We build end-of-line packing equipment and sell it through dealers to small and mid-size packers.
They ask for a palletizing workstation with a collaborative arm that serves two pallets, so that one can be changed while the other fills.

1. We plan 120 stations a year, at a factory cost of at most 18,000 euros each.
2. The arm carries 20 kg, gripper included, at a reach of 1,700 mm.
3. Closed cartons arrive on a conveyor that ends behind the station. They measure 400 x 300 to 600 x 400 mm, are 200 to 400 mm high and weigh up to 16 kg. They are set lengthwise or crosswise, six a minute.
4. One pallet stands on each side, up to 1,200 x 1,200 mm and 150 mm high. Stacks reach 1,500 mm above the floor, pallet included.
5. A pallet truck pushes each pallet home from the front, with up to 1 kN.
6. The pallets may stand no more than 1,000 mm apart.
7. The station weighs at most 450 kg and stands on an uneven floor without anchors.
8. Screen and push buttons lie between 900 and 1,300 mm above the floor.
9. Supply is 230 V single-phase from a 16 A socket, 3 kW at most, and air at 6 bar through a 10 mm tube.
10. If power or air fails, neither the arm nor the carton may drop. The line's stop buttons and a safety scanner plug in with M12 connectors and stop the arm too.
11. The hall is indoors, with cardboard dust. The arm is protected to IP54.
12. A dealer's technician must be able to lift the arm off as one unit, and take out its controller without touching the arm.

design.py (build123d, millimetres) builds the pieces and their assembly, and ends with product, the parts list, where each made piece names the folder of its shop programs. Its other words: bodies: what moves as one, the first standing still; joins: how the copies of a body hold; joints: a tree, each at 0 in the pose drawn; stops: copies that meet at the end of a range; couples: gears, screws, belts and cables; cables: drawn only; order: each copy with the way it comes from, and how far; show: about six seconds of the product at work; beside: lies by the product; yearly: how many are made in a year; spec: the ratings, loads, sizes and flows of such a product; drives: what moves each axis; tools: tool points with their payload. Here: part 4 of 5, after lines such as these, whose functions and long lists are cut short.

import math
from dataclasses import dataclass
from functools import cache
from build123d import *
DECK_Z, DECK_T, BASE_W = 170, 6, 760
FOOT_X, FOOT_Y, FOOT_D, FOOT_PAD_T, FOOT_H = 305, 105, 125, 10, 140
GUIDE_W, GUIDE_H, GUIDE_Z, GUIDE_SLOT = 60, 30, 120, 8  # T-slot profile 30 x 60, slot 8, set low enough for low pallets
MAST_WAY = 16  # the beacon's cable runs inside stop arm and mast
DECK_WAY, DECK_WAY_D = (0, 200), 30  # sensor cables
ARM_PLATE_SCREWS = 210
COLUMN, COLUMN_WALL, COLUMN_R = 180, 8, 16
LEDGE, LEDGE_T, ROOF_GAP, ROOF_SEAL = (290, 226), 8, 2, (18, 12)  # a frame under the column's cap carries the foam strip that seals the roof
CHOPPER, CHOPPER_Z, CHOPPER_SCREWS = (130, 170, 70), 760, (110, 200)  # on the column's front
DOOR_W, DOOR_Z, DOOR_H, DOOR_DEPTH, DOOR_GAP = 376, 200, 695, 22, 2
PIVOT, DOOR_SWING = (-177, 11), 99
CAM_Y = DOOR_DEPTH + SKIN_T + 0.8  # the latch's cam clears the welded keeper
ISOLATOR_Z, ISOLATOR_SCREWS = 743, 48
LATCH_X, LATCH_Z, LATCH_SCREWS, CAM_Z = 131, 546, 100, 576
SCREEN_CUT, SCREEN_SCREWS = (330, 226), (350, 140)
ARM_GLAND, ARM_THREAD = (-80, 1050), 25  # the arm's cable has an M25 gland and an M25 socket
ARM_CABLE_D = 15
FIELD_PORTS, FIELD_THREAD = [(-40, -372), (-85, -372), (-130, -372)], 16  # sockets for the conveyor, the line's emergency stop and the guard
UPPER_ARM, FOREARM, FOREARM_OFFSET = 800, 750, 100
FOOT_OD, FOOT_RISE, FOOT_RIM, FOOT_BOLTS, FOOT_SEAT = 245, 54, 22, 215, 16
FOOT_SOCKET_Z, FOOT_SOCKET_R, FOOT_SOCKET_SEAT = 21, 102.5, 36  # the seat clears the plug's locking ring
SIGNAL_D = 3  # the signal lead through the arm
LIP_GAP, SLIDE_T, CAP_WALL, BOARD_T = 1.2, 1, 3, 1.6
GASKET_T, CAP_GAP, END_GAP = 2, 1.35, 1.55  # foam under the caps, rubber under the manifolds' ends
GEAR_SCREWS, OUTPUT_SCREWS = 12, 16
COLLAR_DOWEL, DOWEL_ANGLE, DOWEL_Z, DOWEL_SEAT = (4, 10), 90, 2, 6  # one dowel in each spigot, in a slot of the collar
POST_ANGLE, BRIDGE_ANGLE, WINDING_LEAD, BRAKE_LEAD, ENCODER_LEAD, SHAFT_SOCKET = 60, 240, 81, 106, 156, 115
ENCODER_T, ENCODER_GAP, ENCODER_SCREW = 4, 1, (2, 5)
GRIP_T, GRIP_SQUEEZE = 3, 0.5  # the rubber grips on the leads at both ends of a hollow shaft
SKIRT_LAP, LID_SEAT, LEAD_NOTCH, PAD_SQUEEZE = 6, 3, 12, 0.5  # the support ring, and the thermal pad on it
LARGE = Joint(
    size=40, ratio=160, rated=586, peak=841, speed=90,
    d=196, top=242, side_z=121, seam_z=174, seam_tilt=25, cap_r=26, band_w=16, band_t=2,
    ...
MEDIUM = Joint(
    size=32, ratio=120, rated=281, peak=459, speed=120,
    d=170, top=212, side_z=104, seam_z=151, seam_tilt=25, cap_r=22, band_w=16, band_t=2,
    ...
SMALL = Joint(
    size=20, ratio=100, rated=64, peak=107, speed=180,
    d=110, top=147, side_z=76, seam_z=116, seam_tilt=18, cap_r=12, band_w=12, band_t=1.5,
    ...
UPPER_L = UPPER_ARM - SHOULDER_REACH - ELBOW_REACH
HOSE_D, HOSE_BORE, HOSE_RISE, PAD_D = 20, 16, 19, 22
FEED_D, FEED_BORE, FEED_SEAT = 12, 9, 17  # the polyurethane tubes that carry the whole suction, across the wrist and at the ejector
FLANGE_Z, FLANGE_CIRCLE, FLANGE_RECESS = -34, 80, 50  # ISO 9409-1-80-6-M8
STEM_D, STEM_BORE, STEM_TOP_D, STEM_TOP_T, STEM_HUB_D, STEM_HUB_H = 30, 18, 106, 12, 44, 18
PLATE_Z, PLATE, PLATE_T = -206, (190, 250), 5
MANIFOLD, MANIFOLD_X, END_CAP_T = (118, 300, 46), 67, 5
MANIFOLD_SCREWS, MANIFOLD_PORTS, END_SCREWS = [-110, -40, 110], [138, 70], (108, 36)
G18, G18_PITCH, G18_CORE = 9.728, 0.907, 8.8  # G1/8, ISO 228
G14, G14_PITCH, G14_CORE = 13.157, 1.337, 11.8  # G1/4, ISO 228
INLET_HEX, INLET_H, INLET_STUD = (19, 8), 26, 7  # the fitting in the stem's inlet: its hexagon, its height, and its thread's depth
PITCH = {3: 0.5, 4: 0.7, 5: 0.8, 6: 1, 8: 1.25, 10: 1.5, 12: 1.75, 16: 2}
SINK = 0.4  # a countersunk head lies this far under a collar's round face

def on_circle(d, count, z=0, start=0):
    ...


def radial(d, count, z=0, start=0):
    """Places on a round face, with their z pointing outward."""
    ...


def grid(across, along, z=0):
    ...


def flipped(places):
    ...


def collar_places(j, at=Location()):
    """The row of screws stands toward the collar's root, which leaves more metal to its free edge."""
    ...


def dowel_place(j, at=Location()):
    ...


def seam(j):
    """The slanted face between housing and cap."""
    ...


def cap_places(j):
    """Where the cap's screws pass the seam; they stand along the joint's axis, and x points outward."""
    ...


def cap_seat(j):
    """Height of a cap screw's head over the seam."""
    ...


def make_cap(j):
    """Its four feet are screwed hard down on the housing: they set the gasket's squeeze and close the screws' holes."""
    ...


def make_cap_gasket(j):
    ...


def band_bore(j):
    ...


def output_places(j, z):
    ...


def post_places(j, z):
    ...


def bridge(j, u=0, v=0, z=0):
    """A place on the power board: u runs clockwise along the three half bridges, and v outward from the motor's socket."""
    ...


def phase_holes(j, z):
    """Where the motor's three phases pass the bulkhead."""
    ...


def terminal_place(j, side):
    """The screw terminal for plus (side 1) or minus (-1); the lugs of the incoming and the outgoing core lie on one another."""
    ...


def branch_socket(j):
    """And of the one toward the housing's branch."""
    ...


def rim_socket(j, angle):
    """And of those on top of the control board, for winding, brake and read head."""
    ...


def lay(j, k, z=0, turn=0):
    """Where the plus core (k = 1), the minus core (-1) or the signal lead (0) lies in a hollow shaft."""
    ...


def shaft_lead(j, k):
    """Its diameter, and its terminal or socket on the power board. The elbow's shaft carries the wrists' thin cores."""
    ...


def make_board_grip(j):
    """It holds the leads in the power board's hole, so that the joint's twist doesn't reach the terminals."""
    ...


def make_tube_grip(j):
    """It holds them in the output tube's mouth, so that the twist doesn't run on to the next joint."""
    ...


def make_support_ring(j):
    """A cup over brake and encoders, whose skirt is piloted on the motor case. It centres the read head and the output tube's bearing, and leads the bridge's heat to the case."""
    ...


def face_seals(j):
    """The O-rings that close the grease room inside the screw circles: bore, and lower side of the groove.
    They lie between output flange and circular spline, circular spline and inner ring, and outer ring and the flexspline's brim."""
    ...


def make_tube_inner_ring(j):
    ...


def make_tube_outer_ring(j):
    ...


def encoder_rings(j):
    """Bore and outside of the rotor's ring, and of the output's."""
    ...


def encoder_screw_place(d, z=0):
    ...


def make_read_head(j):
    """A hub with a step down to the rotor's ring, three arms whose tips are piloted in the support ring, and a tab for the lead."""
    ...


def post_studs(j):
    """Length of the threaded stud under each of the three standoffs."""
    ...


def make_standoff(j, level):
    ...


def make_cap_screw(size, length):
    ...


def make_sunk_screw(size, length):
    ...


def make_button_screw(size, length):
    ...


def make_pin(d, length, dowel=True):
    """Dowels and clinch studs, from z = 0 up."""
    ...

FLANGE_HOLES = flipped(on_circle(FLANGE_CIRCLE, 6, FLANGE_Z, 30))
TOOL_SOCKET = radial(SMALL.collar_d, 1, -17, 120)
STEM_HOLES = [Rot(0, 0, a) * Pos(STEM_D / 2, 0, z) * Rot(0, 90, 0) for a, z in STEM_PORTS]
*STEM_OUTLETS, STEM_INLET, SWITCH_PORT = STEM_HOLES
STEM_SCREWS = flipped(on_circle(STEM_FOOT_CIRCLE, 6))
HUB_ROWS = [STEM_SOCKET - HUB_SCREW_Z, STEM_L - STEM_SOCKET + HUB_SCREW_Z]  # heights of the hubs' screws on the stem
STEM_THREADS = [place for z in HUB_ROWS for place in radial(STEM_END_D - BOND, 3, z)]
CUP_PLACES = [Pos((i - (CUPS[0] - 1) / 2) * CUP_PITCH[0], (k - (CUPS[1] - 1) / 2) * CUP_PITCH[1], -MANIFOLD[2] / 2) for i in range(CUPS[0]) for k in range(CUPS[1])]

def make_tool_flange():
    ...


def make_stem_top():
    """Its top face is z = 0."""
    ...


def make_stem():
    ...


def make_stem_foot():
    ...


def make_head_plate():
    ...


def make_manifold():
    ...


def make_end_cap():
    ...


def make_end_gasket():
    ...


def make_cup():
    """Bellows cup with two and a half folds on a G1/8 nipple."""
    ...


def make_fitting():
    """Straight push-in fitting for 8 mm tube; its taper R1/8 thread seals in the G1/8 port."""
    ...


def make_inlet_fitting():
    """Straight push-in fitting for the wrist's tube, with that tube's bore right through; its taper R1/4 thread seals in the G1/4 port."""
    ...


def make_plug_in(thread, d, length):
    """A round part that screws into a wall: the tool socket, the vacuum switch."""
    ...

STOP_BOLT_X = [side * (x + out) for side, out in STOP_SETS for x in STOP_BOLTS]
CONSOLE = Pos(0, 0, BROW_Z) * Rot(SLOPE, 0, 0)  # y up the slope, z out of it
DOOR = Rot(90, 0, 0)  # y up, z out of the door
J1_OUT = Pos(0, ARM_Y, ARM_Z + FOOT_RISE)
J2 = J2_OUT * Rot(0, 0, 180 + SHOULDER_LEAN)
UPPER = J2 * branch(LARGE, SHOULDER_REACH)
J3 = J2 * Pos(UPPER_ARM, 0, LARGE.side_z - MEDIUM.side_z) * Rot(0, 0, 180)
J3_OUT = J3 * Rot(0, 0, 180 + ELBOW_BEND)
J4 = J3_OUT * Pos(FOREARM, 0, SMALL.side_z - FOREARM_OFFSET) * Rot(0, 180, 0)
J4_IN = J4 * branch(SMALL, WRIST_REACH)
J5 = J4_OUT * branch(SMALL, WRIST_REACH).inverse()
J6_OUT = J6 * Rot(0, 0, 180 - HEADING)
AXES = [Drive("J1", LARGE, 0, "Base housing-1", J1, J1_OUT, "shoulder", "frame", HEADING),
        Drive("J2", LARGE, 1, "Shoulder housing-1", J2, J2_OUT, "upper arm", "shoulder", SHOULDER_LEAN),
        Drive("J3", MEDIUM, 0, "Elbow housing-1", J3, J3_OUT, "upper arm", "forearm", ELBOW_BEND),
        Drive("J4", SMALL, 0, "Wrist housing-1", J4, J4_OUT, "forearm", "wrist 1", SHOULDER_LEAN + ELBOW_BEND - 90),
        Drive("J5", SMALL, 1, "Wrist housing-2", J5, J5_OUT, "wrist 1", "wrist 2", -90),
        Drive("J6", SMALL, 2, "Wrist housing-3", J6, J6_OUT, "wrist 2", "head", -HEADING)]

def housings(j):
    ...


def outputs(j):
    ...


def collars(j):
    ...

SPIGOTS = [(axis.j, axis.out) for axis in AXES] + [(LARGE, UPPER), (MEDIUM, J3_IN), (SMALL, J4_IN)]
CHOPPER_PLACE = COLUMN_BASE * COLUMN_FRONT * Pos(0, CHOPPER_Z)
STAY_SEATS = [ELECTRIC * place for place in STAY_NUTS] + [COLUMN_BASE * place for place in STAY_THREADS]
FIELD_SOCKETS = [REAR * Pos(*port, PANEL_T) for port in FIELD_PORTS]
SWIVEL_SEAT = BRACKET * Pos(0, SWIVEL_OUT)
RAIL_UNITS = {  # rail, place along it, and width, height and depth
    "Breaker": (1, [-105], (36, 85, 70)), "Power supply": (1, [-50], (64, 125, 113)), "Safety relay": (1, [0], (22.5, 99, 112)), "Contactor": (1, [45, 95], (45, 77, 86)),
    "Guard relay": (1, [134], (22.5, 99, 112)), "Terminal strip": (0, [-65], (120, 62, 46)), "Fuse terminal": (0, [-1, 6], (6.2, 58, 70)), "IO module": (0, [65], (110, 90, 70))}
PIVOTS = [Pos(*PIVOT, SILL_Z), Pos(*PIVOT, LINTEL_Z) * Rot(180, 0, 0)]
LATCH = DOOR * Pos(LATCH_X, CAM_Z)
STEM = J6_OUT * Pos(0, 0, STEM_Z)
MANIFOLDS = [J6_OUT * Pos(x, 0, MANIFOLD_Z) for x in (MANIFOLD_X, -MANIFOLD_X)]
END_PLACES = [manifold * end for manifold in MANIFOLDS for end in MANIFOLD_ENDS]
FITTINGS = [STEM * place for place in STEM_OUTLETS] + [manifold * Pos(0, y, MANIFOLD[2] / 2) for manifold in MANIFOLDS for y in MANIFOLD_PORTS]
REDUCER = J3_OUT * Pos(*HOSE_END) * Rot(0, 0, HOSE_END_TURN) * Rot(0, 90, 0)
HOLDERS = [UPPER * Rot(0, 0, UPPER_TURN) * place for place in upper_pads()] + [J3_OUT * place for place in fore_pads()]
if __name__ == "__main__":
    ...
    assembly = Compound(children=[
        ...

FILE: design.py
        *[at * Pos(0, 0, SMALL.head_z) * make_read_head(SMALL) for at in housings(SMALL)],  # Read head 20
        *[at * make_support_ring(SMALL) for at in housings(SMALL)],  # Support ring 20
        *[at * Pos(0, 0, SMALL.steady_z) * make_tube_inner_ring(SMALL) for at in outputs(SMALL)],  # Tube bearing inner 20
        *[at * Pos(0, 0, SMALL.steady_z) * make_tube_outer_ring(SMALL) for at in housings(SMALL)],  # Tube bearing outer 20
        *[at * p * make_standoff(SMALL, 0) for at in housings(SMALL) for p in post_places(SMALL, SMALL.brake_z)],  # Lower standoff 20
        *[at * p * make_standoff(SMALL, 1) for at in housings(SMALL) for p in post_places(SMALL, SMALL.post_z)],  # Middle standoff 20
        *[at * p * make_standoff(SMALL, 2) for at in housings(SMALL) for p in post_places(SMALL, SMALL.power_z + BOARD_T)],  # Upper standoff 20
        *[at * Pos(0, 0, SMALL.power_z + (BOARD_T - GRIP_T) / 2) * make_board_grip(SMALL) for at in housings(SMALL)],  # Board grip 20
        *[at * Pos(0, 0, -SMALL.half) * make_tube_grip(SMALL) for at in outputs(SMALL)],  # Tube grip 20
        *[at * p * make_button_screw(SMALL.small_screw, 6) for at in housings(SMALL) for p in post_places(SMALL, SMALL.control_z + BOARD_T)],  # Board screw 20
        *[at * seam(SMALL) * Pos(0, 0, (CAP_GAP - GASKET_T) / 2) * make_cap_gasket(SMALL) for at in housings(SMALL)],  # Cap gasket 20
        *[at * make_cap(SMALL) for at in housings(SMALL)],  # Cap 20
        *[at * p * Pos(0, 0, cap_seat(SMALL)) * make_cap_screw(*SMALL.cap_screw) for at in housings(SMALL) for p in cap_places(SMALL)],  # Cap screw 20
        *[p * Pos(0, 0, -SINK) * make_sunk_screw(*SMALL.collar_screw) for at in collars(SMALL) for p in collar_places(SMALL, at)],  # Collar screw 20

        J6_OUT * make_tool_flange(),  # Tool flange-1
        J6_OUT * TOOL_SOCKET[0] * make_plug_in(8, 11, 12),  # Tool socket-1
        J6_OUT * Pos(FLANGE_CIRCLE / 2, 0, FLANGE_Z - 8) * make_pin(8, 16),  # Flange dowel-1
        J6_OUT * Pos(0, 0, FLANGE_Z) * make_stem_top(),  # Stem top-1
        *[J6_OUT * p * Pos(0, 0, STEM_TOP_T - 8.5) * make_cap_screw(8, 16) for p in FLANGE_HOLES],  # Flange screw
        STEM * make_stem(),  # Stem-1
        J6_OUT * Pos(0, 0, PLATE_Z) * make_stem_foot(),  # Stem foot-1
        *[STEM * p * Pos(0, 0, -SINK) * make_sunk_screw(4, 12) for z in HUB_ROWS for p in radial(STEM_HUB_D, 3, z)],  # Hub screw
        J6_OUT * Pos(0, 0, PLATE_Z - PLATE_T) * make_head_plate(),  # Head plate-1
        *[J6_OUT * Pos(0, 0, PLATE_Z - PLATE_T + SINK) * p * make_sunk_screw(6, 16) for p in STEM_SCREWS],  # Stem screw
        *[at * make_manifold() for at in MANIFOLDS],  # Manifold
        *[at * Pos(0, y, MANIFOLD[2] / 2 + PLATE_T) * make_cap_screw(5, 12) for at in MANIFOLDS for y in MANIFOLD_SCREWS],  # Manifold screw
        *[at * Pos(0, 0, (END_GAP - GASKET_T) / 2) * make_end_gasket() for at in END_PLACES],  # End gasket
        *[at * Pos(0, 0, END_GAP) * make_end_cap() for at in END_PLACES],  # End cap
        *[at * p * make_button_screw(4, 12) for at in END_PLACES for p in grid(*END_SCREWS, END_GAP + END_CAP_T)],  # End screw
        *[at * p * make_cup() for at in MANIFOLDS for p in CUP_PLACES],  # Suction cup
        *[at * make_fitting() for at in FITTINGS],  # Fitting
        STEM * STEM_INLET * make_inlet_fitting(),  # Inlet fitting-1
        STEM * SWITCH_PORT * make_plug_in(G18, 16, 36),  # Vacuum switch-1
    ])


# ================================================================ product
WHITE, DARK, BLACK, CAP_COLOUR = "#e4e5e8 paint", "#4b4e56 paint", "#17181b paint", "#232b3a paint"
STEEL, SHEET, CASTING, BAR = "mild steel S235", "steel DC01", "aluminium A356", "aluminium 6061-T6"


def made(name, material, finish, **more):
    return {name: {"folder": name.lower().replace(" ", "_"), "material": material, "finish": finish, **more}}


def bought(name, what, finish=None, material=None, grams=None, *threads):
    facts = {"finish": finish, "material": material, "grams": grams, "threads": list(threads)}
    return {name: {"bought": what, **{key: value for key, value in facts.items() if value}}}


def thread(male, d, place, length, pitch=None):
    """A thread that runs down the z of its place."""
    return {"male": male, "d": d, "pitch": pitch or PITCH[d], "from": point(place), "to": point(place, z=-length)}


def point(at, x=0, y=0, z=0):
    return [round(v, 3) for v in (at * Pos(x, y, z)).position]


def way(at, x=0, y=0, z=1):
    return [round(v, 6) for v in (at * Pos(x, y, z)).position - at.position]


def copies(name, count=1, first=1):
    return [f"{name}-{first + k}" for k in range(count)]


def of(axis, kind, count=1):
    """The copies of a kind of joint piece in one axis."""
    return copies(f"{kind} {axis.j.size}", count, axis.number * count + 1)


def one(axis, kind):
    return of(axis, kind)[0]


def sized(axis, kind):
    """The copy in one axis of a piece that comes in two sizes."""
    return f"{'Small' if axis.j is SMALL else 'Large'} {kind}-{AXES.index(axis) % 3 + 1}"


def collar_screws(j, k):
    return copies(f"Collar screw {j.size}", j.collar_count, k * j.collar_count + 1)

def numbered(axis, name, count=1):
    """The copies in one axis of a piece that all six have."""
    return copies(name, count, AXES.index(axis) * count + 1)


# The brakes hold 966, 387 and 101 Nm at the joint, against 640 Nm at J2 and 270 Nm at J3 with the rated load at full reach; they slip under the gears' momentary limits of about 1500, 890 and 190 Nm
CATALOGUE = {  # motor, brake, rotor and tube bearings, and grams of flexspline, circular spline, wave generator, outer and inner ring, stator, magnet ring, brake, disc
    LARGE: ("1.2 kW 4.8 Nm 2400 rpm", "6 Nm", "6809", "6707", (480, 760, 620, 1600, 1250, 2500, 620, 760, 105)),
    MEDIUM: ("750 W 3 Nm 2400 rpm", "3.2 Nm", "6807", "6705", (250, 420, 330, 950, 720, 1400, 330, 650, 90)),
    SMALL: ("260 W 0.83 Nm 3000 rpm", "1 Nm", "6805", "6703", (70, 130, 85, 240, 175, 340, 65, 165, 25))}


def joint_pieces(j):
    n, (motor, brake, bearing, steady, grams), size = j.size, CATALOGUE[j], j.small_screw
    gear, rollers = f"strain wave reducer set, hat type, size {n}, {j.ratio}:1", f"crossed-roller bearing with lip seal {j.pitch_d + 4}x{j.gear_d}x{j.race_w}"
    motor, brake = f"frameless servo motor {j.stator[0]} mm 48 V {motor} with winding thermistor", f"spring-applied brake 24 V {j.brake_watts} W {brake}, bore {j.bearing[0] - 1.5} with two flats"
    encoder = f"dual magnetic ring encoder 19 bit with non-volatile turn counter, bore {j.tube[0]}"
    steady = (f"ball bearing {steady}-ZZ {j.tube[0]}x%dx%d" % j.tube_bearing, "steel", "bearing steel 100Cr6")
    rings = [(f"magnetic encoder ring, bore {bore:.0f}", "blackened steel", BAR, None, thread(False, ENCODER_SCREW[0], encoder_screw_place(outer), (outer - bore) / 2, 0.4)) for bore, outer in encoder_rings(j)]
    bearing = ("BEARING 6805", None, None, None) if j is SMALL else (f"ball bearing {bearing}-2RS", "steel", "bearing steel 100Cr6", None)
    posts = {}
    for level, name in enumerate(("Lower", "Middle", "Upper")):
        length, stud = j.posts[level], post_studs(j)[level]
        posts |= bought(f"{name} standoff {n}", f"brass hex standoff M{size}x{length}+{stud}", "brass", "brass C360", None,
                        thread(True, size, Pos(), stud), thread(False, size, Pos(0, 0, length), min(7, length - 0.6)))
    return {
        **made(f"Motor case {n}", BAR, "aluminium"), **made(f"Adapter plate {n}", BAR, "aluminium"), **made(f"Output flange {n}", BAR, "aluminium"),
        **made(f"Rotor shaft {n}", "alloy steel 42CrMo4", "steel"), **made(f"Output tube {n}", BAR, "aluminium"),
        **made(f"Support ring {n}", BAR, "aluminium"), **made(f"Slide ring {n}", "acetal (POM)", "black plastic"),
        **made(f"Cap {n}", "ABS V0", CAP_COLOUR), **made(f"Cap gasket {n}", "foam", "black rubber"), **made(f"Board grip {n}", "rubber EPDM", "black rubber"), **made(f"Tube grip {n}", "rubber EPDM", "black rubber"),
        **bought(f"Flexspline {n}", gear, "steel", "alloy steel 42CrMo4", grams[0]), **bought(f"Circular spline {n}", gear, "blackened steel", "ductile iron", grams[1]),
        **bought(f"Wave generator {n}", gear, "steel", "bearing steel 100Cr6", grams[2]),
        **bought(f"Roller bearing outer {n}", rollers, "steel", "bearing steel 100Cr6", grams[3]),
        **bought(f"Roller bearing inner {n}", rollers, "steel", "bearing steel 100Cr6", grams[4], *[thread(False, j.output_screw[0], p, j.race_w - 3) for p in output_places(j, j.inner_z)]),
        **bought(f"Stator {n}", motor, "copper", "electrical steel M270-35A", grams[5]), **bought(f"Magnet ring {n}", motor, "blackened steel", STEEL, grams[6]),
        **bought(f"Brake {n}", brake, "zinc steel", STEEL, grams[7]), **bought(f"Brake disc {n}", brake, "blackened steel", STEEL, grams[8]),
        **bought(f"Bearing inner {n}", *bearing), **bought(f"Bearing outer {n}", *bearing), **bought(f"Tube bearing inner {n}", *steady), **bought(f"Tube bearing outer {n}", *steady),
        f"Disc spring {n}": {"bought": f"slotted disc spring for a {j.bearing[1]} mm ball bearing", "finish": "blackened steel", "material": "spring steel", "flexible": True},
        **bought(f"Nose seal {n}", "shaft lip seal %dx%dx%d NBR" % j.nose, "black rubber", "rubber NBR"),
        **bought(f"Gear dowel {n}", f"ISO2338 {j.gear_screw[0]}x{j.dowels[0]}"), **bought(f"Output dowel {n}", f"ISO2338 {j.output_screw[0]}x{j.dowels[1]}"),
        **bought(f"Lip seal {n}", f"shaft lip seal {j.bearing[0]}x{j.seal[0]}x{j.seal[1]} NBR", "black rubber", "rubber NBR"), **bought(f"O-ring {n}", f"ORING {j.land_d}x{j.cord}"),
        **{f"{seal} O-ring {n}": {"bought": f"ORING {bore:g}x{j.face_cord}"} for seal, (bore, _) in face_seals(j).items()},
        **bought(f"Motor encoder ring {n}", *rings[0]), **bought(f"Output encoder ring {n}", *rings[1]),
        **bought(f"Read head {n}", encoder + ", read head 5 V", "green plastic", "FR4"), **posts,
        **bought(f"Gear screw {n}", "ISO4762 M%dx%d" % j.gear_screw), **bought(f"Output screw {n}", "ISO4762 M%dx%d" % j.output_screw), **bought(f"Cap screw {n}", "ISO4762 M%dx%d" % j.cap_screw),
        **bought(f"Collar screw {n}", "ISO10642 M%dx%d" % j.collar_screw), **bought(f"Brake screw {n}", f"ISO4762 M{size}x{j.brake[2]}"), **bought(f"Board screw {n}", f"ISO7380 M{size}x6"),
        **bought(f"Band {n}", f"flat sealing band {band_bore(j):g}x{j.band_w}x{j.band_t} EPDM", "black rubber", "rubber EPDM")}


M20, M22, G18_STUD = thread(True, 20, Pos(), 12, 1.5), thread(True, 22, Pos(), 22, 1), thread(True, G18, Pos(), 5, G18_PITCH)
M25 = thread(True, ARM_THREAD, Pos(), 12, 1.5)
ARM_CONNECTOR = f"keyed hybrid socket and locking plug M{ARM_THREAD}, IP67: 2 poles 60 V 70 A, earth, 5 signal poles 5 A"
SWIVEL = "ball-bearing rotary elbow for vacuum, bulkhead M20x1.5, with two 16 mm hose tails and clips"
PIECES = {}
for entry in (
        *[made(name, STEEL, BLACK) for name in ("Deck", "Base rail", "Front member", "Rear member", "Cross member", "Column pad", "Foot plate", "Stop arm", "Stop pad", "Sleeve")],
        *[made(name, STEEL, "#b9bcc0 paint") for name in ("Column foot", "Column", "Gusset", "Column cap", "Roof ledge")], made("Arm plate", STEEL, "zinc steel"), made("Pallet guide", "aluminium 6063-T6", "aluminium"),
        *[made(name, "stainless steel 304", "stainless steel") for name in ("Mast foot", "Mast post", "Mast reducer", "Mast")],
        *[made(name, SHEET, DARK) for name in ("Left frame", "Right frame", "Console skin", "Rear frame", "Sill", "Keeper", "Hose bracket")],
        *[made(name, "stainless steel 304", DARK) for name in ("Rear corner", "Crest corner", "Brow corner")],
        *[made(name, SHEET, "#e6e3de paint") for name in ("Left panel", "Right panel", "Rear panel", "Hatch", "Door")],
        *[made(name, "galvanised steel DX51D", "zinc steel") for name in ("Electrical plate", "Plate stay")], made("Air plate", BAR, "aluminium"), made("Latch cam", "stainless steel 304", "stainless steel"),
        *[made(name, CASTING, WHITE) for name in ("Arm foot", "Base housing", "Shoulder housing", "Upper arm", "Elbow housing", "Forearm", "Wrist housing")],
        *[made(f"{size} {kind} board", "FR4", "green plastic") for size in ("Large", "Small") for kind in ("power", "control")],
        *[made(name, BAR, "aluminium") for name in ("Tool flange", "Stem top", "Stem", "Stem foot", "Head plate")],
        made("Manifold", "aluminium 6063-T6", "aluminium"), made("End cap", BAR, "#1f2f66 paint"), made("End gasket", "rubber EPDM", "black rubber"),
        joint_pieces(LARGE), joint_pieces(MEDIUM), joint_pieces(SMALL),
        *[bought(name, what) for name, what in {
            "Stop bolt": "ISO4762 M12x140", "Stop nut": "ISO4032 M12", "Foot nut": "ISO4032 M16", "Guide screw": "ISO4762 M5x45", "Sensor screw": "ISO4762 M4x20", "Mast screw": "ISO4762 M5x16",
            "Column screw": "ISO4762 M16x45", "Arm plate screw": "ISO10642 M12x45", "Deck screw": "ISO7380 M6x10", "Stud": "STUD M5x12", "Panel nut": "ISO4032 M5", "Earth nut": "ISO4032 M5",
            "Earth screw": "ISO7380 M6x10", "Pivot washer": "ISO7089 M5", "Chopper screw": "ISO7380 M6x12", "Hub screw": "ISO10642 M4x12",
            "Stay screw": "ISO7380 M5x10", "Clamp screw": "ISO7380 M5x10", "Bracket screw": "ISO7380 M5x10",
            "Collar dowel": "ISO2338 %dx%d" % COLLAR_DOWEL, "Encoder screw": "ISO4026 M%dx%d" % ENCODER_SCREW,
            "Clinch nut": "CLINCH M5", "Panel screw": "ISO7380 M5x8", "Screen screw": "ISO7380 M4x8", "Isolator screw": "ISO7380 M4x12", "Latch screw": "ISO7380 M4x6", "Cam screw": "ISO7380 M6x10",
            "Fan stud": "STUD M4x10", "Fan nut": "ISO4032 M4", "Air plate screw": "ISO7380 M5x12", "Air unit screw": "ISO7380 M4x8", "Foot dowel": "ISO2338 8x20", "Arm screw": "ISO4762 M12x35",
            "Holder screw": "ISO7380 M5x12", "Flange dowel": "ISO2338 8x16", "Flange screw": "ISO4762 M8x16", "Stem screw": "ISO10642 M6x16", "Manifold screw": "ISO4762 M5x12", "End screw": "ISO7380 M4x12"}.items()],
        bought("White band", f"flat sealing band {band_bore(LARGE):g}x{LARGE.band_w}x{LARGE.band_t} EPDM, white", "#e4e5e8 plastic", "rubber EPDM"),
        bought("Foot", "levelling foot M16x100, 125 mm, 15 kN, with non-slip rubber sole", "chrome", STEEL, 900, thread(True, 16, Pos(0, 0, FOOT_H), 94)), bought("Foot pad", "levelling foot M16x100, 125 mm, 15 kN, with non-slip rubber sole", "#b4702e plastic", "rubber NBR", 140),
        bought("Guide cap", f"end cap with ribbed pegs for T-slot profile {GUIDE_H}x{GUIDE_W}", "black plastic", "PA6"),
        bought("Tube plug", "ribbed plug for square tube 60x5", "black plastic", "HDPE"), bought("Pallet sensor", "photoelectric sensor 24 V 20 mA, diffuse", "black plastic", "PBT-GF30", 30),
        bought("Beacon base", "LED beacon 24 V 2 W with pole clamp", "#2b2022 plastic", "PC", 70), bought("Beacon lens", "LED beacon 24 V 2 W with pole clamp", "#8c2436 plastic", "PC", 25),
        bought("Cable gland", "cable gland M20x1.5", "black plastic", "PA6", None, M20),
        bought("Large motor plug", "latched socket and plug, 5.7 pitch, 2 x 3 poles, 23 A a pole", "black plastic", "PA6 V0", 9),
        bought("Small motor plug", "latched side-entry socket and plug, 3.96 pitch, 3 poles, 10 A", "white plastic", "PA6 V0", 3),
        *[bought(f"{size} link header", f"stacking pin header 2 x 9, 2.54 pitch, for {j.posts[2]} mm between boards", "black plastic", "PA6 V0") for size, j in (("Large", LARGE), ("Small", SMALL))],
        bought("Link socket", "socket strip 2 x 9, 2.54 pitch, 3 A", "black plastic", "PA6 V0"),
        *[bought(f"{size} thermal pad", "self-adhesive gap pad of acrylic rubber %dx%dx%g, 3 W/mK" % (*j.pad, j.power_z - j.lid_z + PAD_SQUEEZE), "grey plastic", "rubber") for size, j in (("Large", LARGE), ("Small", SMALL))],
        bought("Brake chopper", "brake chopper for 48 V drives, opens at 52 V, 2 kW peak, 150 W lasting, with resistor", "aluminium", BAR, 1600),
        bought("Roof seal", "self-adhesive closed-cell EPDM foam strip %dx%d, bonded into a ring" % ROOF_SEAL, "black rubber", "foam"),
        bought("Cable clamp", f"cushioned P-clip {ARM_CABLE_D} mm", "zinc steel", STEEL, 12),
        bought("Roof gland", f"cable gland M{ARM_THREAD}x1.5", "black plastic", "PA6", None, M25),
        bought("Roof gland nut", f"gland lock nut M{ARM_THREAD}x1.5", "nickel", "brass C360", None, thread(False, ARM_THREAD, Pos(0, 0, 5), 5, 1.5)),
        *[bought(f"{name} socket", f"M12 panel socket, {poles} poles, 30 V 1.5 A", "nickel", "brass C360", 20, thread(True, FIELD_THREAD, Pos(), 10, 1.5), thread(False, 12, Pos(0, 0, 14), 8, 1))
          for name, poles in (("Conveyor", 5), ("Stop", 8), ("Guard", 12))],
        bought("Socket nut", f"lock nut M{FIELD_THREAD}x1.5", "nickel", "brass C360", None, thread(False, FIELD_THREAD, Pos(0, 0, 4), 4, 1.5)),
        bought("Bridging plug", "M12 bridging plug, 8 poles", "yellow plastic", "PA6", 12, thread(True, 12, Pos(), 6, 1)),
        bought("Controller screw", "shoulder screw ISO 7379 8x4 M6", "blackened steel", "alloy steel 42CrMo4", None, thread(True, 6, Pos(), 11)),
        bought("Earth washer", "toothed lock washer 5.3x10", "zinc steel", "spring steel"), bought("Deck washer", "toothed lock washer 6.4x11", "zinc steel", "spring steel"),
        bought("Mast bush", f"ribbed push-in cable bush for a {MAST_WAY} mm hole", "black plastic", "PA6"),
        bought("Deck grommet", f"rubber grommet for a {DECK_WAY_D} mm hole in {DECK_T} mm plate", "black rubber", "rubber EPDM"), bought("Plate grommet", "rubber edge grommet for 2 mm sheet", "black rubber", "rubber EPDM"),
        bought("Arm socket", ARM_CONNECTOR, "nickel", "brass C360", 60, M25), bought("Arm plug", ARM_CONNECTOR, "black plastic", "PA6 V0", 80),
        bought("Gland nut", "gland lock nut M20x1.5", "nickel", "brass C360", None, thread(False, 20, Pos(0, 0, 5), 5, 1.5)),
        bought("Touchscreen", "15 inch panel touchscreen 24 V 18 W", "black plastic", "ABS", 2400, *[thread(False, 4, p, 7) for p in flipped(grid(*SCREEN_SCREWS))]),
        bought("Screen glass", "15 inch panel touchscreen 24 V 18 W", "#6c7a7c plastic", "glass", 330),
        bought("Emergency stop", "emergency stop button 22 mm, 2 NC, 24 V 3 A", "#c0202c plastic", "PA6", 60, M22),
        *[bought(f"{name} button", f"push button 22 mm, {name.lower()}, 24 V 3 A", finish, "PA6", 35, M22)
          for name, finish in (("Red", "#e8506a plastic"), ("White", "white plastic"), ("Grey", "#9a9694 plastic"), ("Green", "#2fd27a plastic"))],
        bought("Pallet lamp", "LED dome lamp 22 mm, green, 24 V 1 W", "#0d3a2a plastic", "PC", 45, M22), bought("Lamp lens", "LED dome lamp 22 mm, green, 24 V 1 W", "#3cf0b0 plastic", "PC", 15),
        bought("Button nut", "ring nut M22x1", "black plastic", "PA6", None, thread(False, 22, Pos(0, 0, 5), 5, 1)),
        bought("Pivot screw", "shoulder screw ISO 7379 6x4 M5", "blackened steel", "alloy steel 42CrMo4", None, thread(True, 5, Pos(), 9.5)), bought("Door washer", "nylon thrust washer 6.4x12x1", "white plastic", "PA6"),
        bought("Isolator knob", "main isolator switch 230 V 25 A, two poles", "#8e1820 plastic", "PA6", 50, *[thread(False, 4, p, 9) for p in flipped(Pos(0, side * ISOLATOR_SCREWS / 2) for side in (-1, 1))]),
        bought("Isolator switch", "main isolator switch 230 V 25 A, two poles", "dark grey plastic", "PA6 V0", 130),
        bought("Latch case", "flush quarter-turn door latch with detent and key lock", "chrome", "zinc", 120, *[thread(False, 4, p, 5.5) for p in flipped(Pos(0, side * LATCH_SCREWS / 2) for side in (-1, 1))]),
        bought("Latch handle", "flush quarter-turn door latch with detent and key lock", "chrome", "zinc", 60, thread(False, 6, Pos(0, 0, -CAM_Y - 2.9) * Rot(180, 0, 0), 12)),
        bought("Fan", "filter fan 140 mm 24 V 5 W", "black plastic", "PBT-GF30", 260), bought("DIN rail", "DIN rail 35x7.5, 310 long", "zinc steel", STEEL),
        bought("Breaker", "circuit breaker 230 V C16, two poles", "light grey plastic", "PA6 V0", 230), bought("Power supply", "DIN rail power supply 230 V to 24 V 5 A with buffer battery", "aluminium", BAR, 1500),
        bought("Safety relay", "safety relay 24 V, two channels, manual reset, two contacts at once and two delayed 1 s, 6 A", "yellow plastic", "PA6 V0", 200), bought("Contactor", "DC contactor 48 V 63 A, coil 24 V", "dark grey plastic", "PA6 V0", 480),
        bought("Guard relay", "safety relay 24 V for a scanner or light curtain, two OSSD inputs, manual reset, two contacts at once and two delayed 1 s, 6 A", "yellow plastic", "PA6 V0", 200),
        bought("Terminal strip", "terminal strip 230 V 32 A with earth terminals", "grey plastic", "PA6 V0", 220), bought("IO module", "I/O module 24 V, 16 inputs, 16 outputs", "dark grey plastic", "PC V0", 300),
        bought("Fuse terminal", "DIN rail fuse terminal 24 V with hinged carrier and slow fuse 1.25 A, IEC 60127", "black plastic", "PA6 V0", 20),
        bought("Controller", "robot controller 230 V with 48 V 3 kW arm supply, fused 63 A, and terminated CAN port", "dark grey paint", SHEET, 15000),
        bought("Filter regulator", "filter regulator G3/8 10 bar with 10 mm push-in inlet, lockable dump valve and pressure switch 24 V", "light grey paint", BAR, 520), bought("Air valve", "twin solenoid valve 3/2 G1/4 24 V 2 W, suction normally open, blow-off normally shut", "aluminium", BAR, 220),
        bought("Ejector", "multi-stage vacuum ejector 6 bar, 340 l/min, with non-return valve, silencer and blow-off port", "black plastic", "PA6-GF30", 380), bought("Vacuum filter", "vacuum filter G3/8", "light grey plastic", "PC", 150),
        bought("Mains plug", "mains plug CEE 7/7, 230 V 16 A", "black plastic", "PVC", 60), bought("Hose holder", "conduit holder 20 mm", "black plastic", "PA6"),
        bought("Swivel body", SWIVEL, "nickel", "brass C360", None, M20), bought("Swivel elbow", SWIVEL, "nickel", "brass C360"),
        bought("Tool socket", "M8 sensor socket, 4 poles, 30 V 2 A", "nickel", "brass C360", 10, thread(True, 8, Pos(), 6, 1)),
        bought("Vacuum switch", "vacuum switch G1/8 24 V 20 mA", "light grey plastic", "PBT-GF30", 25, thread(True, G18, Pos(), 6, G18_PITCH)),
        bought("Hose reducer", f"reducing coupling, {HOSE_BORE} mm hose to {FEED_D} mm push-in, bore {FEED_BORE}", "dark grey plastic", "POM"),
        bought("Inlet fitting", f"push-in fitting R1/4 to {FEED_D} mm, bore {FEED_BORE}", "nickel", "brass C360", 30, thread(True, G14, Pos(), INLET_STUD, G14_PITCH)),
        bought("Fitting", "push-in fitting R1/8 to 8 mm", "nickel", "brass C360", 11, G18_STUD),
        bought("Suction cup", "bellows suction cup 38 mm on a G1/8 nipple with flow valve", "#1465b8 plastic", "silicone", 13, thread(True, G18, Pos(0, 0, 5), 5, G18_PITCH))):
    PIECES |= entry

# ---------------------------------------------------------------- what moves as one, and what holds it together
BODIES = {
    "frame": [],
    "shoulder": ["Band 40-2", *collar_screws(LARGE, 1)],
    "upper arm": ["Upper arm-1", "White band-1", "Band 32-2", *collar_screws(LARGE, 2), *collar_screws(MEDIUM, 1), *copies("Collar dowel", 2, 7), *copies("Hose holder", 2), *copies("Holder screw", 2)],
    "forearm": ["Forearm-1", "Band 32-1", "Band 20-3", "Collar dowel-9", *collar_screws(MEDIUM, 0), *collar_screws(SMALL, 3), *copies("Hose holder", 2, 3), *copies("Holder screw", 2, 3), "Hose reducer-1"],
    "wrist 1": ["Band 20-1", *collar_screws(SMALL, 0)],
    "wrist 2": ["Band 20-2", *collar_screws(SMALL, 1)],
    "head": ["Tool flange-1", "Tool socket-1", "Flange dowel-1", "Stem top-1", "Stem-1", "Stem foot-1", "Head plate-1", "Vacuum switch-1", *collar_screws(SMALL, 2), *copies("Flange screw", 6),
             *copies("Hub screw", 6), *copies("Stem screw", 6), *copies("Manifold", 2), *copies("Manifold screw", 6), *copies("End gasket", 4), *copies("End cap", 4), *copies("End screw", 16),
             *copies("Suction cup", 2 * len(CUP_PLACES)), *copies("Fitting", len(FITTINGS)), "Inlet fitting-1"],
    "door": ["Door-1", "Isolator knob-1", "Isolator switch-1", "Latch case-1", "Fan-1", "Stud-19", "Earth washer-3", "Earth nut-3", *copies("Isolator screw", 2), *copies("Latch screw", 2), *copies("Fan stud", 4), *copies("Fan nut", 4)],
    "latch": ["Latch handle-1", "Latch cam-1", "Cam screw-1"],
    "hose swivel": ["Swivel elbow-1"]}
JOINS, JOINTS, COUPLES, DRIVES = [], [], [], []
for axis in AXES:
    j, rotor = axis.j, f"{axis.name} rotor"
    BODIES[axis.housing_link] += [sized(axis, kind) for kind in ("power board", "control board", "motor plug", "link header", "thermal pad")] + numbered(axis, "Link socket")
    BODIES[axis.housing_link] += [axis.housing, one(axis, "Tube bearing outer"), *of(axis, "Bearing outer", 2), *of(axis, "Gear screw", GEAR_SCREWS), *of(axis, "Gear dowel", 2), *of(axis, "Cap screw", 4)]
    BODIES[axis.housing_link] += [one(axis, kind) for kind in ("Motor case", "Stator", "Disc spring", "Adapter plate", "Lip seal", "O-ring", "Brim O-ring", "Flexspline", "Roller bearing outer", "Brake", "Read head", "Support ring", "Board grip", "Cap gasket", "Cap")]
    BODIES[axis.housing_link] += [name for kind in ("Brake screw", "Lower standoff", "Middle standoff", "Upper standoff", "Board screw") for name in of(axis, kind, 3)]
    BODIES[axis.output_link] += [one(axis, kind) for kind in ("Circular spline", "Flange O-ring", "Pilot O-ring", "Roller bearing inner", "Output flange", "Output tube", "Tube grip", "Nose seal", "Slide ring", "Output encoder ring", "Tube bearing inner")]
    BODIES[axis.output_link] += of(axis, "Output screw", OUTPUT_SCREWS) + of(axis, "Output dowel", 2) + numbered(axis, "Collar dowel") + numbered(axis, "Encoder screw", 2)[1:]
    BODIES[rotor] = [one(axis, kind) for kind in ("Rotor shaft", "Magnet ring", "Wave generator", "Brake disc", "Motor encoder ring")] + of(axis, "Bearing inner", 2) + numbered(axis, "Encoder screw", 2)[:1]
    JOINS += [[one(axis, a), one(axis, b), how] for a, b, how in (
        ("Stator", "Motor case", "glue"), ("Magnet ring", "Rotor shaft", "glue"), ("Output tube", "Output flange", "press"), ("Tube bearing inner", "Output tube", "press"), ("Tube bearing outer", "Support ring", "press"),
        ("Wave generator", "Rotor shaft", "press"), ("Lip seal", "Adapter plate", "press"), ("Nose seal", "Output flange", "press"), ("Tube grip", "Output tube", "press"))]
    JOINS += [[sized(axis, kind), sized(axis, "power board"), "solder"] for kind in ("motor plug", "link header")] + [[*numbered(axis, "Link socket"), sized(axis, "control board"), "solder"]]
    JOINS += [[sized(axis, "thermal pad"), one(axis, "Support ring"), "glue"], [one(axis, "Board grip"), sized(axis, "power board"), "press"]]
    JOINS += [[pin, axis.housing, "press"] for pin in of(axis, "Gear dowel", 2)] + [[pin, one(axis, "Circular spline"), "press"] for pin in of(axis, "Output dowel", 2)]
    JOINS += [[*numbered(axis, "Collar dowel"), one(axis, "Output flange"), "press"]]
    JOINS += [[ring, one(axis, "Rotor shaft"), "press"] for ring in of(axis, "Bearing inner", 2)]
    front, rear = of(axis, "Bearing outer", 2)  # the disc spring preloads the rear ring while its retaining compound sets
    JOINS += [[front, one(axis, "Adapter plate"), "press"], [rear, one(axis, "Motor case"), "glue"]]
    carried = axis.name in ("J1", "J2")  # these two housings turn about their own output flange
    parent, child = (axis.output_link, axis.housing_link) if carried else (axis.housing_link, axis.output_link)
    JOINTS += [{"name": axis.name, "type": "hinge", "on": parent, "moves": child, "at": point(axis.at, z=j.outer_z + j.race_w / 2), "axis": way(axis.at), "range": [round(end - axis.angle, 1) for end in (-360, 360)]},
               {"name": rotor, "type": "hinge", "on": axis.housing_link, "moves": rotor, "at": point(axis.at, z=j.magnet_z), "axis": way(axis.at)}]
    COUPLES += [{"follows": rotor, "drive": axis.name, "ratio": (j.ratio + 1) * (-1 if carried else 1), "between": [one(axis, "Wave generator"), one(axis, "Flexspline" if carried else "Circular spline")], "unit": True}]
    DRIVES += [{"joint": axis.name, "by": [one(axis, "Stator"), one(axis, "Magnet ring")], "rated": j.rated, "peak": j.peak, "speed": j.speed, "brake": True}]
JOINTS += [{"name": "door", "type": "hinge", "on": "frame", "moves": "door", "at": [*PIVOT, DOOR_Z], "axis": [0, 0, -1], "range": [0, DOOR_SWING], "after": {"latch": 90}, "holds_by": "hand"},
           {"name": "latch", "type": "hinge", "on": "door", "moves": "latch", "at": point(LATCH), "axis": way(DOOR), "range": [0, 90], "holds_by": ["Latch case-1", "Latch handle-1"]},
           {"name": "hose swivel", "type": "hinge", "on": "frame", "moves": "hose swivel", "at": point(SWIVEL_SEAT, z=17), "axis": [0, 0, 1], "holds_by": "load"}]

# MIG fillets on base and column; the cabinet's seams and the mast are TIG welded and dressed
# Each cast corner is welded to the skin or the rear frame as well, across a root gap; only its seam with the side frame is listed
# Every screw in the arm and the head is set with medium thread locker, and the cups' nipples with thread sealant
WELDS = [
    *[(rail, name) for rail in copies("Base rail", 2) for name in ("Front member-1", "Rear member-1", *copies("Cross member", 2), "Deck-1")],
    *[(pad, name) for pad in copies("Column pad", 2) for name in copies("Cross member", 2)], *zip(copies("Foot plate", 4), copies("Base rail", 2) * 2), *zip(copies("Stop pad", 2), copies("Stop arm", 2)),
    ("Column-1", "Column foot-1"), ("Column-1", "Column cap-1"), ("Roof ledge-1", "Column cap-1"), *[(gusset, name) for gusset in copies("Gusset", 4) for name in ("Column-1", "Column foot-1")],
    *[(frame, name) for frame in ("Left frame-1", "Right frame-1") for name in ("Console skin-1", "Rear frame-1", "Sill-1")], ("Console skin-1", "Rear frame-1"), ("Keeper-1", "Right frame-1"),
    *[pair for kind in ("Rear", "Crest", "Brow") for pair in zip(copies(f"{kind} corner", 2), ("Left frame-1", "Right frame-1"))],
    *zip(copies("Sleeve", 8), ["Rear member-1"] * 4 + ["Stop arm-1"] * 2 + ["Stop arm-2"] * 2),
    ("Mast post-1", "Mast foot-1"), ("Mast reducer-1", "Mast post-1"), ("Mast-1", "Mast reducer-1")]
CLINCHED = {"Left frame-1": [*copies("Stud", 8), "Stud-17"], "Right frame-1": [*copies("Stud", 8, 9), "Stud-18"], "Door-1": ["Stud-19", *copies("Fan stud", 4)], "Rear frame-1": copies("Clinch nut", 8) + copies("Clinch nut", 2, 27),
            "Sill-1": ["Clinch nut-9"], "Console skin-1": ["Clinch nut-10"], "Electrical plate-1": ["Stud-20", *copies("Clinch nut", 4, 11), *copies("Clinch nut", 2, 25)],
            "Left panel-1": ["Stud-21", *copies("Clinch nut", 6, 15)], "Right panel-1": ["Stud-22"], "Rear panel-1": ["Stud-23", *copies("Clinch nut", 4, 21)], "Hatch-1": ["Stud-24"]}
ON_RAILS = {f"{name}-{k + 1}": f"DIN rail-{rail + 1}" for name, (rail, places, _) in RAIL_UNITS.items() for k in range(len(places))}
JOINS += [[a, b, "weld"] for a, b in WELDS] + [[name, sheet, "press"] for sheet, names in CLINCHED.items() for name in names] + [[unit, rail, "snap"] for unit, rail in ON_RAILS.items()]
JOINS += [[f"Tube plug-{k}", f"Stop arm-{k}", "press"] for k in (1, 2)] + [[dowel, "Arm plate-1", "press"] for dowel in copies("Foot dowel", 2)]
JOINS += [[cap, guide, "press"] for cap, guide in zip(copies("Guide cap", 2), copies("Pallet guide", 2))]
JOINS += [["Mast bush-1", "Stop arm-1", "press"], ["Flange dowel-1", "Tool flange-1", "press"], ["Beacon base-1", "Mast-1", "clamp"], ["Screen glass-1", "Touchscreen-1", "glue"]]
JOINS += [[dowel, link, "press"] for dowel, link in zip(copies("Collar dowel", 3, 7), ("Upper arm-1", "Upper arm-1", "Forearm-1"))] + [["Stem-1", hub, "glue"] for hub in ("Stem top-1", "Stem foot-1")]


# ---------------------------------------------------------------- order of assembly
X, Y, Z = [1, 0, 0], [0, 1, 0], [0, 0, 1]


def back(direction):
    return [-v for v in direction]


def put(names, direction=None, travel=60):
    names = [names] if isinstance(names, str) else list(names)
    return {"put": names, "from": direction, "travel": travel} if direction else {"put": names}


def each(names, places, travel=40):
    return [put(name, way(place), travel) for name, place in zip(names, places)]


def group(name, *steps):
    return {"group": name, "steps": list(steps)}


def stretched(name):
    """A rubber band is stretched over the arm to its seat, and a grommet is squeezed into its hole"""
    return {"put": [name], "in_place": "opened"}


def earth_steps(k, direction):
    return [put(f"Earth {kind}-{k}", direction) for kind in ("washer", "nut")]


def collar_steps(j, k, band=None):
    """The radial screws of a collar, then the band that is stretched over them."""
    steps = each(collar_screws(j, k), collar_places(j, collars(j)[k]), 30)
    return steps + [stretched(band)] * bool(band)


def dowel_step(k):
    return put(f"Collar dowel-{k + 1}", way(dowel_place(*SPIGOTS[k])), 20)


def joint_steps(axis):
    """Both splines are meshed while the flexspline is still round. The greased wave generator goes in last, turned slowly, with the circular spline held down and the shaft backed at its rear end."""
    j, name, rear, front = axis.j, axis.name, way(axis.at), way(axis.at, z=-1)
    bearings, far = list(zip(of(axis, "Bearing inner", 2), of(axis, "Bearing outer", 2))), j.top
    rings = zip((one(axis, "Motor encoder ring"), one(axis, "Output encoder ring")), numbered(axis, "Encoder screw", 2))
    return [
        group(f"{name} adapter", put(one(axis, "Adapter plate")), put(one(axis, "Lip seal"), rear), put(bearings[0], rear), put(one(axis, "O-ring"), front)),
        group(f"{name} shaft", put(one(axis, "Rotor shaft")), put(one(axis, "Magnet ring"), rear, far)),
        group(f"{name} motor", put(one(axis, "Motor case")), put(one(axis, "Disc spring"), front, far), put(bearings[1], front, far), put(one(axis, "Stator"), front, far),
              put(f"@{name} shaft", front, far), put(f"@{name} adapter", front, far)),
        group(f"{name} bearing", put([one(axis, "Roller bearing outer"), one(axis, "Roller bearing inner")]), put(one(axis, "Brim O-ring"), rear), put(one(axis, "Pilot O-ring"), front)),
        group(f"{name} spline", put(one(axis, "Circular spline")), put(of(axis, "Output dowel", 2), front)),
        group(f"{name} output", put(one(axis, "Output flange")), put(one(axis, "Nose seal"), rear), put(one(axis, "Output tube"), front, far)),
        group(f"{name} support", put(one(axis, "Support ring")), put([one(axis, "Tube bearing inner"), one(axis, "Tube bearing outer")], front)),
        group(f"{name} power", put(sized(axis, "power board")), put([sized(axis, "motor plug"), sized(axis, "link header")], rear)),
        group(f"{name} control", put(sized(axis, "control board")), put(numbered(axis, "Link socket"), front)),
        group(name, put(axis.housing), put(of(axis, "Gear dowel", 2), front, far), put(f"@{name} motor", front, far), put(one(axis, "Flexspline"), front, far),
              put(f"@{name} bearing", front, far), put(of(axis, "Gear screw", GEAR_SCREWS), front, far), put(f"@{name} spline", front, far), *[put(one(axis, kind), front, far) for kind in ("Wave generator", "Flange O-ring")],
              put(f"@{name} output", front, far), put(of(axis, "Output screw", OUTPUT_SCREWS), front), put([one(axis, "Brake"), one(axis, "Brake disc")], rear, far), put(of(axis, "Brake screw", 3), rear, far),
              *[step for ring, screw in rings for step in (put(ring, rear, far), put(screw, way(axis.at, -1, 0, 0)))], put(of(axis, "Lower standoff", 3), rear, far), put(one(axis, "Read head"), rear, far),
              put(f"@{name} support", rear, far), put(of(axis, "Middle standoff", 3), rear, far), put(sized(axis, "thermal pad"), rear, far), put(f"@{name} power", rear, far),
              put(of(axis, "Upper standoff", 3), rear, far), put(one(axis, "Board grip"), rear, far), put(one(axis, "Tube grip"), front), put(one(axis, "Slide ring"), front), dowel_step(AXES.index(axis)))]


def cap_steps(axis):
    """Each joint comes with its leads in the shaft. Control boards and caps go on last, when these have been joined to the next power board."""
    return [put(names, way(axis.at), axis.j.top) for names in (f"@{axis.name} control", of(axis, "Board screw", 3), one(axis, "Cap gasket"), one(axis, "Cap"), of(axis, "Cap screw", 4))]


UPSLOPE = way(CONSOLE)
ORDER = [
    *[group(f"foot {k}", put([f"Foot-{k}", f"Foot pad-{k}"]), put(f"Foot nut-{k}", Z, 100)) for k in range(1, 7)],
    *[group(f"stop arm {k}", put(f"Stop arm-{k}"), put(copies("Sleeve", 2, 2 * k + 3), Y, 80), put(f"Stop pad-{k}", back(Z)), put(f"Tube plug-{k}", out), put(f"@foot {k + 4}", back(Z), 100)) for k, out in ((1, back(X)), (2, X))],
    group("base", put("Base rail-1"), put("Front member-1", Z, 100), put("Rear member-1", Z, 100), put(copies("Sleeve", 4), Y, 80), put(copies("Cross member", 2), Z, 100), put("Base rail-2", X), put(copies("Column pad", 2), Z),
          put("Deck-1", Z), put(copies("Foot plate", 4), back(Z)), put(["@stop arm 1", "@stop arm 2"], Y, 100), put(copies("Stop bolt", 4), Y, 160),
          *[{"put": [nut], "path": [[0, -30, 0], [-x / 3, 0, 0], [0, 0, -150]]} for nut, x in zip(copies("Stop nut", 4), STOP_BOLT_X)], put([f"@foot {k}" for k in range(1, 5)], back(Z), 100),
          *[step for k, out in enumerate((back(X), X)) for step in (put(f"Pallet sensor-{k + 1}", out), put(copies("Sensor screw", 2, 2 * k + 1), out), put(f"Pallet guide-{k + 1}", out), put(copies("Guide screw", 4, 4 * k + 1), out, 80))]),
    put("@base"), put(copies("Guide cap", 2), back(Y)), stretched("Deck grommet-1"), put("Mast bush-1", Z), put("Deck washer-1", Z), put("Earth screw-1", Z),
    group("column cap", put("Column cap-1"), put("Roof ledge-1", back(Z))),
    group("column", put("Column foot-1"), put("Column-1", Z), *[put(f"Gusset-{k + 1}", way(place, 1, 0, 0), 120) for k, place in enumerate(on_circle(COLUMN, 4))], put("@column cap", Z)),
    put("@column", Z), put(copies("Column screw", 8), Z, 80),
    put("Roof seal-1", Z), put("Cable clamp-1", back(X)), put("Clamp screw-1", back(X)), put("Brake chopper-1", back(Y)), put(copies("Chopper screw", 4), back(Y)), put(copies("Controller screw", 2), Z),
    group("electrics", put("Electrical plate-1"), put(CLINCHED["Electrical plate-1"][:5], Y), put("Clinch nut-25", X), put("Clinch nut-26", back(X)),
          *earth_steps(4, back(Y)), put(copies("DIN rail", 2), back(Y)), put(copies("Panel screw", 4, 9), back(Y)),
          put(ON_RAILS, back(Y)), stretched("Plate grommet-1")),
    put("@electrics", Z), put(copies("Deck screw", 2, 7), Z), *each(copies("Plate stay", 2), STAY_SEATS), *each(copies("Stay screw", 4), STAY_SEATS),
    group("left frame", put("Left frame-1"), put(CLINCHED["Left frame-1"], back(X))),
    group("right frame", put("Right frame-1"), put(CLINCHED["Right frame-1"], X), put("Keeper-1", back(X), 100)),
    group("left panel", put("Left panel-1"), put("Stud-21", back(X)), put(copies("Clinch nut", 6, 15), X), *earth_steps(5, X)),
    group("right panel", put("Right panel-1"), put("Stud-22", X), *earth_steps(6, back(X))),
    group("rear frame", put("Rear frame-1"), put(CLINCHED["Rear frame-1"], back(Y), 20)),
    group("sill", put("Sill-1"), put("Clinch nut-9", back(Z), 10)),
    group("skin", put("Console skin-1"), put("Clinch nut-10", Z, 10)),
    group("door", put("Door-1"), put(CLINCHED["Door-1"], back(Y)), *earth_steps(3, Y), put("Fan-1", Y), put(copies("Fan nut", 4), Y), put("Isolator knob-1", back(Y)), put("Isolator switch-1", Y),
          put(copies("Isolator screw", 2), Y), put(["Latch case-1", "Latch handle-1"], back(Y)), put(copies("Latch screw", 2), Y)),
    group("cabinet", put("@skin"), put("@rear frame", Y), put("@sill", back(Y), 120), put("@left frame", back(X)), put("@right frame", X),
          *[put([f"{kind} corner-{k}" for kind in ("Rear", "Crest", "Brow")], out) for k, out in ((1, back(X)), (2, X))],
          *[{"put": names, "path": [[inward, 0, 0], [0, 0, -1100]]} for inward, names in ((12, ["@left panel"]), (12, [*copies("Panel nut", 8), "Earth washer-1"]), (12, ["Earth nut-1"]),
                                                                                          (-12, ["@right panel"]), (-12, [*copies("Panel nut", 8, 9), "Earth washer-2"]), (-12, ["Earth nut-2"]))],
          put("Cable gland-1", back(X)), put("Gland nut-1", X, 100),
          put(["Touchscreen-1", "Screen glass-1"], UPSLOPE), put(copies("Screen screw", 4), back(UPSLOPE)),
          put(["Emergency stop-1", "Red button-1", "White button-1", "Grey button-1", *copies("Green button", 2)], UPSLOPE), put(copies("Button nut", 6), back(UPSLOPE)),
          *[put([f"Pallet lamp-{k}", f"Lamp lens-{k}"], Z) for k in (1, 2)], put(copies("Button nut", 2, 7), back(Z)), put("Roof gland-1", Z), put("Roof gland nut-1", back(Z))),
    put("@cabinet", Z, 1100), put(copies("Deck screw", 3), Z), put(copies("Deck screw", 3, 4), Z),
    {"put": ["Controller-1"], "path": [[-20, 0, 0], [0, 0, 70], [-450, 0, 0]]}, put(copies("Deck screw", 2, 9), Z),
    group("hatch", put("Hatch-1"), put("Stud-24", back(X)), *earth_steps(8, X)), put("@hatch", back(X)), put(copies("Panel screw", 6, 13), back(X)),

    *each(copies("Pivot washer", 2), PIVOTS, 10), put("Door washer-1", Z, 10), put("@door", back(Y), 100), *each(copies("Pivot screw", 2), PIVOTS),
    *[{"put": [name], "path": [[0, 60, 0], [0, 0, 345], [0, 980, 0], [-120, 0, 0], [0, 200, 0]]} for name in ("Latch cam-1", "Cam screw-1")],
    group("rear panel", put("Rear panel-1"), put("Stud-23", Y), put(copies("Clinch nut", 4, 21), back(Y)), *earth_steps(7, back(Y)), put(copies("Cable gland", 3, 2), Y), put(copies("Gland nut", 3, 2), back(Y)),
          put(["Conveyor socket-1", "Stop socket-1", "Guard socket-1"], Y), put(copies("Socket nut", 3), back(Y)), put("Bridging plug-1", Y)),
    put("@rear panel", Y), put(copies("Panel screw", 8), Y),
    group("air set", put("Air plate-1"), put(["Filter regulator-1", "Air valve-1", "Ejector-1", "Vacuum filter-1"], Y), put(copies("Air unit screw", 8), Y)),
    put("@air set", Y), put(copies("Air plate screw", 4), Y),
    group("swivel", put("Hose bracket-1"), put(["Swivel body-1", "Swivel elbow-1"], Z), put("Gland nut-5", back(Z))), put("@swivel", Y), put(copies("Bracket screw", 2), Y),
    group("mast", put("Mast foot-1"), put("Mast post-1", Z), put("Mast reducer-1", Z), put("Mast-1", Z), put(["Beacon base-1", "Beacon lens-1"], Z)), put("@mast", Z), put(copies("Mast screw", 4), Z),
    # the arm is built on its plate, wired and run in on the bench, and hoisted on as a unit; J1 then stands square to the plate, where a straight driver reaches all four screws
    *[step for axis in AXES for step in joint_steps(axis)],
    group("upper arm", put("Upper arm-1"), dowel_step(6), dowel_step(7)), group("forearm", put("Forearm-1"), dowel_step(8)),
    group("tool flange", put("Tool flange-1"), put("Flange dowel-1", back(Z)), put("Tool socket-1", way(J6_OUT * TOOL_SOCKET[0]))),
    group("arm", put("Arm plate-1"), put(copies("Foot dowel", 2), Z), put("Arm foot-1", Z), put(copies("Arm screw", 6), Z), put("Arm socket-1", Y),
          put("@J1", Z), *collar_steps(LARGE, 0, "Band 40-1"),
          put("@J2", way(J2)), *collar_steps(LARGE, 1, "Band 40-2"),
          put("@upper arm", way(UPPER)), *collar_steps(LARGE, 2, "White band-1"),
          put("@J3", way(UPPER)), *collar_steps(MEDIUM, 1, "Band 32-2"),
          put("@forearm", way(J3, z=-1)), *collar_steps(MEDIUM, 0, "Band 32-1"),
          put("@J4", way(J4_IN, z=-1)), *collar_steps(SMALL, 3, "Band 20-3"),
          put("@J5", way(J4, z=-1)), *collar_steps(SMALL, 0, "Band 20-1"),
          put("@J6", way(J5, z=-1)), *collar_steps(SMALL, 1, "Band 20-2"),
          put("@tool flange", back(Z)), *collar_steps(SMALL, 2),
          *[step for axis in AXES for step in cap_steps(axis)]),
    put("@arm", Z), *[{"put": [screw], "path": [[0, 0, 55], [2 * place.position.X, 0, 0]]} for screw, place in zip(copies("Arm plate screw", 4), grid(ARM_PLATE_SCREWS, ARM_PLATE_SCREWS))], put("Arm plug-1", Y),
    *each(copies("Hose holder", 4), HOLDERS), *each(copies("Holder screw", 4), HOLDERS), put("Hose reducer-1", way(REDUCER)),
    *[group(f"manifold {k + 1}", put(f"Manifold-{k + 1}"), put(copies("Suction cup", len(CUP_PLACES), k * len(CUP_PLACES) + 1), back(Z)),
            *[put(names, way(END_PLACES[n - 1])) for n in (2 * k + 1, 2 * k + 2) for names in (f"End gasket-{n}", f"End cap-{n}", copies("End screw", 4, 4 * n - 3))], put(copies("Fitting", 2, 2 * k + 5), Z)) for k in range(2)],
    group("stem", put("Stem foot-1"), put("Stem-1", Z), put("Stem top-1", Z), *each(copies("Hub screw", 6), [STEM * place for place in STEM_THREADS])),
    put("@stem", back(Z)), put(copies("Flange screw", 6), back(Z), 220), *each([*copies("Fitting", 4), "Inlet fitting-1", "Vacuum switch-1"], [STEM * place for place in STEM_HOLES]),
    put("Head plate-1", back(Z)), put(copies("Stem screw", 6), back(Z)),
    put(["@manifold 1", "@manifold 2"], back(Z)), put(copies("Manifold screw", 6), Z), put("Mains plug-1", Z)]


# ---------------------------------------------------------------- cables and hoses
def on(body, at, *corners):
    return [(body, (at * Pos(*corner)).position) for corner in corners]


def fixed(*corners):
    return on("frame", Location(), *corners)


def station(body, at, place, heading):
    """A place that a free loop passes, and the way it runs there."""
    return body, (at * Pos(*place)).position, Vector(*way(at, *heading))


def strand(d, finish, stations):
    return {"d": d, "finish": finish, "through": [[body, [round(v, 2) for v in at], [round(v, 4) for v in run.normalized()]] for body, at, run in stations]}


def cable(d, finish, corners, radius=0, loop=()):
    """Runs straight from corner to corner, and rounds each at four diameters, or at radius, as far as its neighbours leave room. A free loop may lead to the first."""
    runs = [b - a for (_, a), (_, b) in zip(corners, corners[1:])]
    room = [run.length * (0.97 if k in (0, len(runs) - 1) else 0.49) for k, run in enumerate(runs)]
    stations = [*loop, (*corners[0], runs[0])]
    for k, (body, corner) in enumerate(corners[1:-1]):
        lead = min(room[k], room[k + 1], max((radius or 4 * d) * math.tan(math.radians(runs[k].get_angle(runs[k + 1]) / 2)), d))
        stations += [(body, corner - runs[k].normalized() * lead, runs[k]), (body, corner + runs[k + 1].normalized() * lead, runs[k + 1])]
    return strand(d, finish, [*stations, (*corners[-1], runs[-1])])


def on_board(j, place, k, d):
    """The end of a core on its terminal, or of the signal lead in its socket."""
    return (place.position.X, place.position.Y, j.power_z + BOARD_T + (6 + d / 2 if k else 2))


def through_shaft(axis, k, d):
    """From the power board down the hollow shaft, in which it twists, to the output flange."""
    j, twist = axis.j, (axis.at.inverse() * axis.out).orientation.Z
    end = on_board(j, shaft_lead(j, k)[1], k, d)
    return on(axis.housing_link, axis.at, end, lay(j, k, end[2]), lay(j, k, j.bulkhead_z), lay(j, k, j.bulkhead_z / 2, twist / 2)) + on(axis.output_link, axis.out, lay(j, k))


def through_branch(axis, k, d):
    """From the power board down past the motor to the middle of the branch."""
    j, (low, y, _) = axis.j, lay(axis.j, k)
    end, x = on_board(j, terminal_place(j, k) if k else branch_socket(j), k, d), j.trunk_r + 3 * (k == 0)
    return on(axis.housing_link, axis.at, end, (x, *end[1:]), (x, y, j.side_z - low))


def trunk(k):
    """The six runs to J1 and from each joint to the next. Both cores and the signal lead begin at the arm's socket."""
    (j1, j2, j3, j4, j5, j6), (x, y, _) = AXES, lay(MEDIUM, k)
    thick, thin = (LARGE.trunk_d, SMALL.trunk_d) if k else (SIGNAL_D, SIGNAL_D)
    across, along, high = lay(LARGE, k, FOOT_SOCKET_Z - FOOT_RISE + 4 * k)
    feed = on("frame", J1_OUT, (across, FOOT_SOCKET_R - 12, high), (across, along, high - 13))
    runs = [(thick, feed + through_shaft(j1, k, thick)[::-1]), (thick, through_branch(j1, k, thick) + through_shaft(j2, k, thick)[::-1]),
            (thick, through_branch(j2, k, thick) + on("upper arm", UPPER, ((-8, 14, 4)[k], 0, UPPER_L / 2)) + through_branch(j3, k, thick)[::-1]),
            (thin, through_shaft(j3, k, thin) + on("forearm", J3_OUT, (x, y, x - FOREARM_OFFSET)) + through_branch(j4, k, thin)[::-1]),
            *[(thin, through_shaft(a, k, thin) + through_branch(b, k, thin)[::-1]) for a, b in ((j4, j5), (j5, j6))]]
    return [cable(d, (BUS, PLUS, SHEATH)[k], run, 3.1 * d) for d, run in runs]


def motor_leads(axis):
    """Each phase leaves the support ring by its notch, and rises outside it to the motor's plug. The large plugs take two cores a phase."""
    j, body, found = axis.j, axis.housing_link, []
    top = j.power_z + BOARD_T
    for n, hole in enumerate(phase_holes(j, 0)):
        for side in (0,) if j is SMALL else (-1, 1):
            low, v = j.brake_z + (3.5 + 1.2 * n) * j.lead_d, (n - 1) * (3.96 if j is SMALL else 5.7)
            run = on(body, axis.at * hole, *[(0, side * j.lead_d / 2, z) for z in (j.stator_z + j.stator[2], low)])
            if j is SMALL:
                out = math.sqrt(j.trunk_r ** 2 - (j.bridge_r + v) ** 2)
                run += on(body, axis.at * hole, (j.trunk_r - j.lead_r, 0, low)) + on(body, axis.at * bridge(j), (v, out, top + 5), (v, 22, top + 5))
            else:
                out, high = j.trunk_r - j.bridge_r - 3.5 * (n - 1), top + 40 - 3.5 * n
                run += on(body, axis.at * bridge(j, -2.85 * side), (out, 0, low), (out, 0, high), (v, 0, high), (v, 0, top + 23))
            found.append(cable(j.lead_d, SHEATH, run, 3.1 * j.lead_d))
    return found


def rim_leads(axis):
    """The leads of thermistor, brake and read head leave by their notches, and rise to the control board."""
    j, found = axis.j, []
    high, out = j.control_z + BOARD_T + 2.5, j.trunk_r + 1
    for angle, *start in ((WINDING_LEAD, (j.lead_r, 0, j.stator_z + j.stator[2]), (j.lead_r, 0, j.brake_z + 8)), (BRAKE_LEAD, (j.brake[0] / 2, 0, j.brake_z + 10)), (ENCODER_LEAD, (j.lead_r + 2, 0, j.head_z - 2))):
        run = on(axis.housing_link, axis.at * Rot(0, 0, angle), *start, (out, 0, start[-1][2]), (out, 0, high)) + on(axis.housing_link, axis.at * rim_socket(j, angle), (0, 0, high))
        found.append(cable(2, GREY, run))
    return found


def chopper_terminal(x):
    return on("frame", CHOPPER_PLACE, *[(x, CHOPPER[1] / 2 + rise, CHOPPER[2] / 2) for rise in (0, 80)])


def breakout(rise, *ahead):
    """Places ahead of the end of the arm cable's sheath, where its cores part."""
    x, y, z = BREAKOUT
    return fixed(*[(x, y - step, z + rise) for step in ahead])


def field_lead(k, d, start):
    """Down in front of the rails, past the edge of the electrical plate, and along the deck to a socket in the rear panel."""
    x, z = 172 + 9 * k, FIELD_SOCKETS[k].position.Z
    _, (along, _, high) = start[-1]
    return cable(d, GREY, start + fixed((along, LOOM_Y + 25, high), (x, LOOM_Y + 25, z + 70), (x, LOOM_Y + 25, z), (x, 990, z)) + behind(FIELD_SOCKETS[k], 10, 60 - 12 * k))
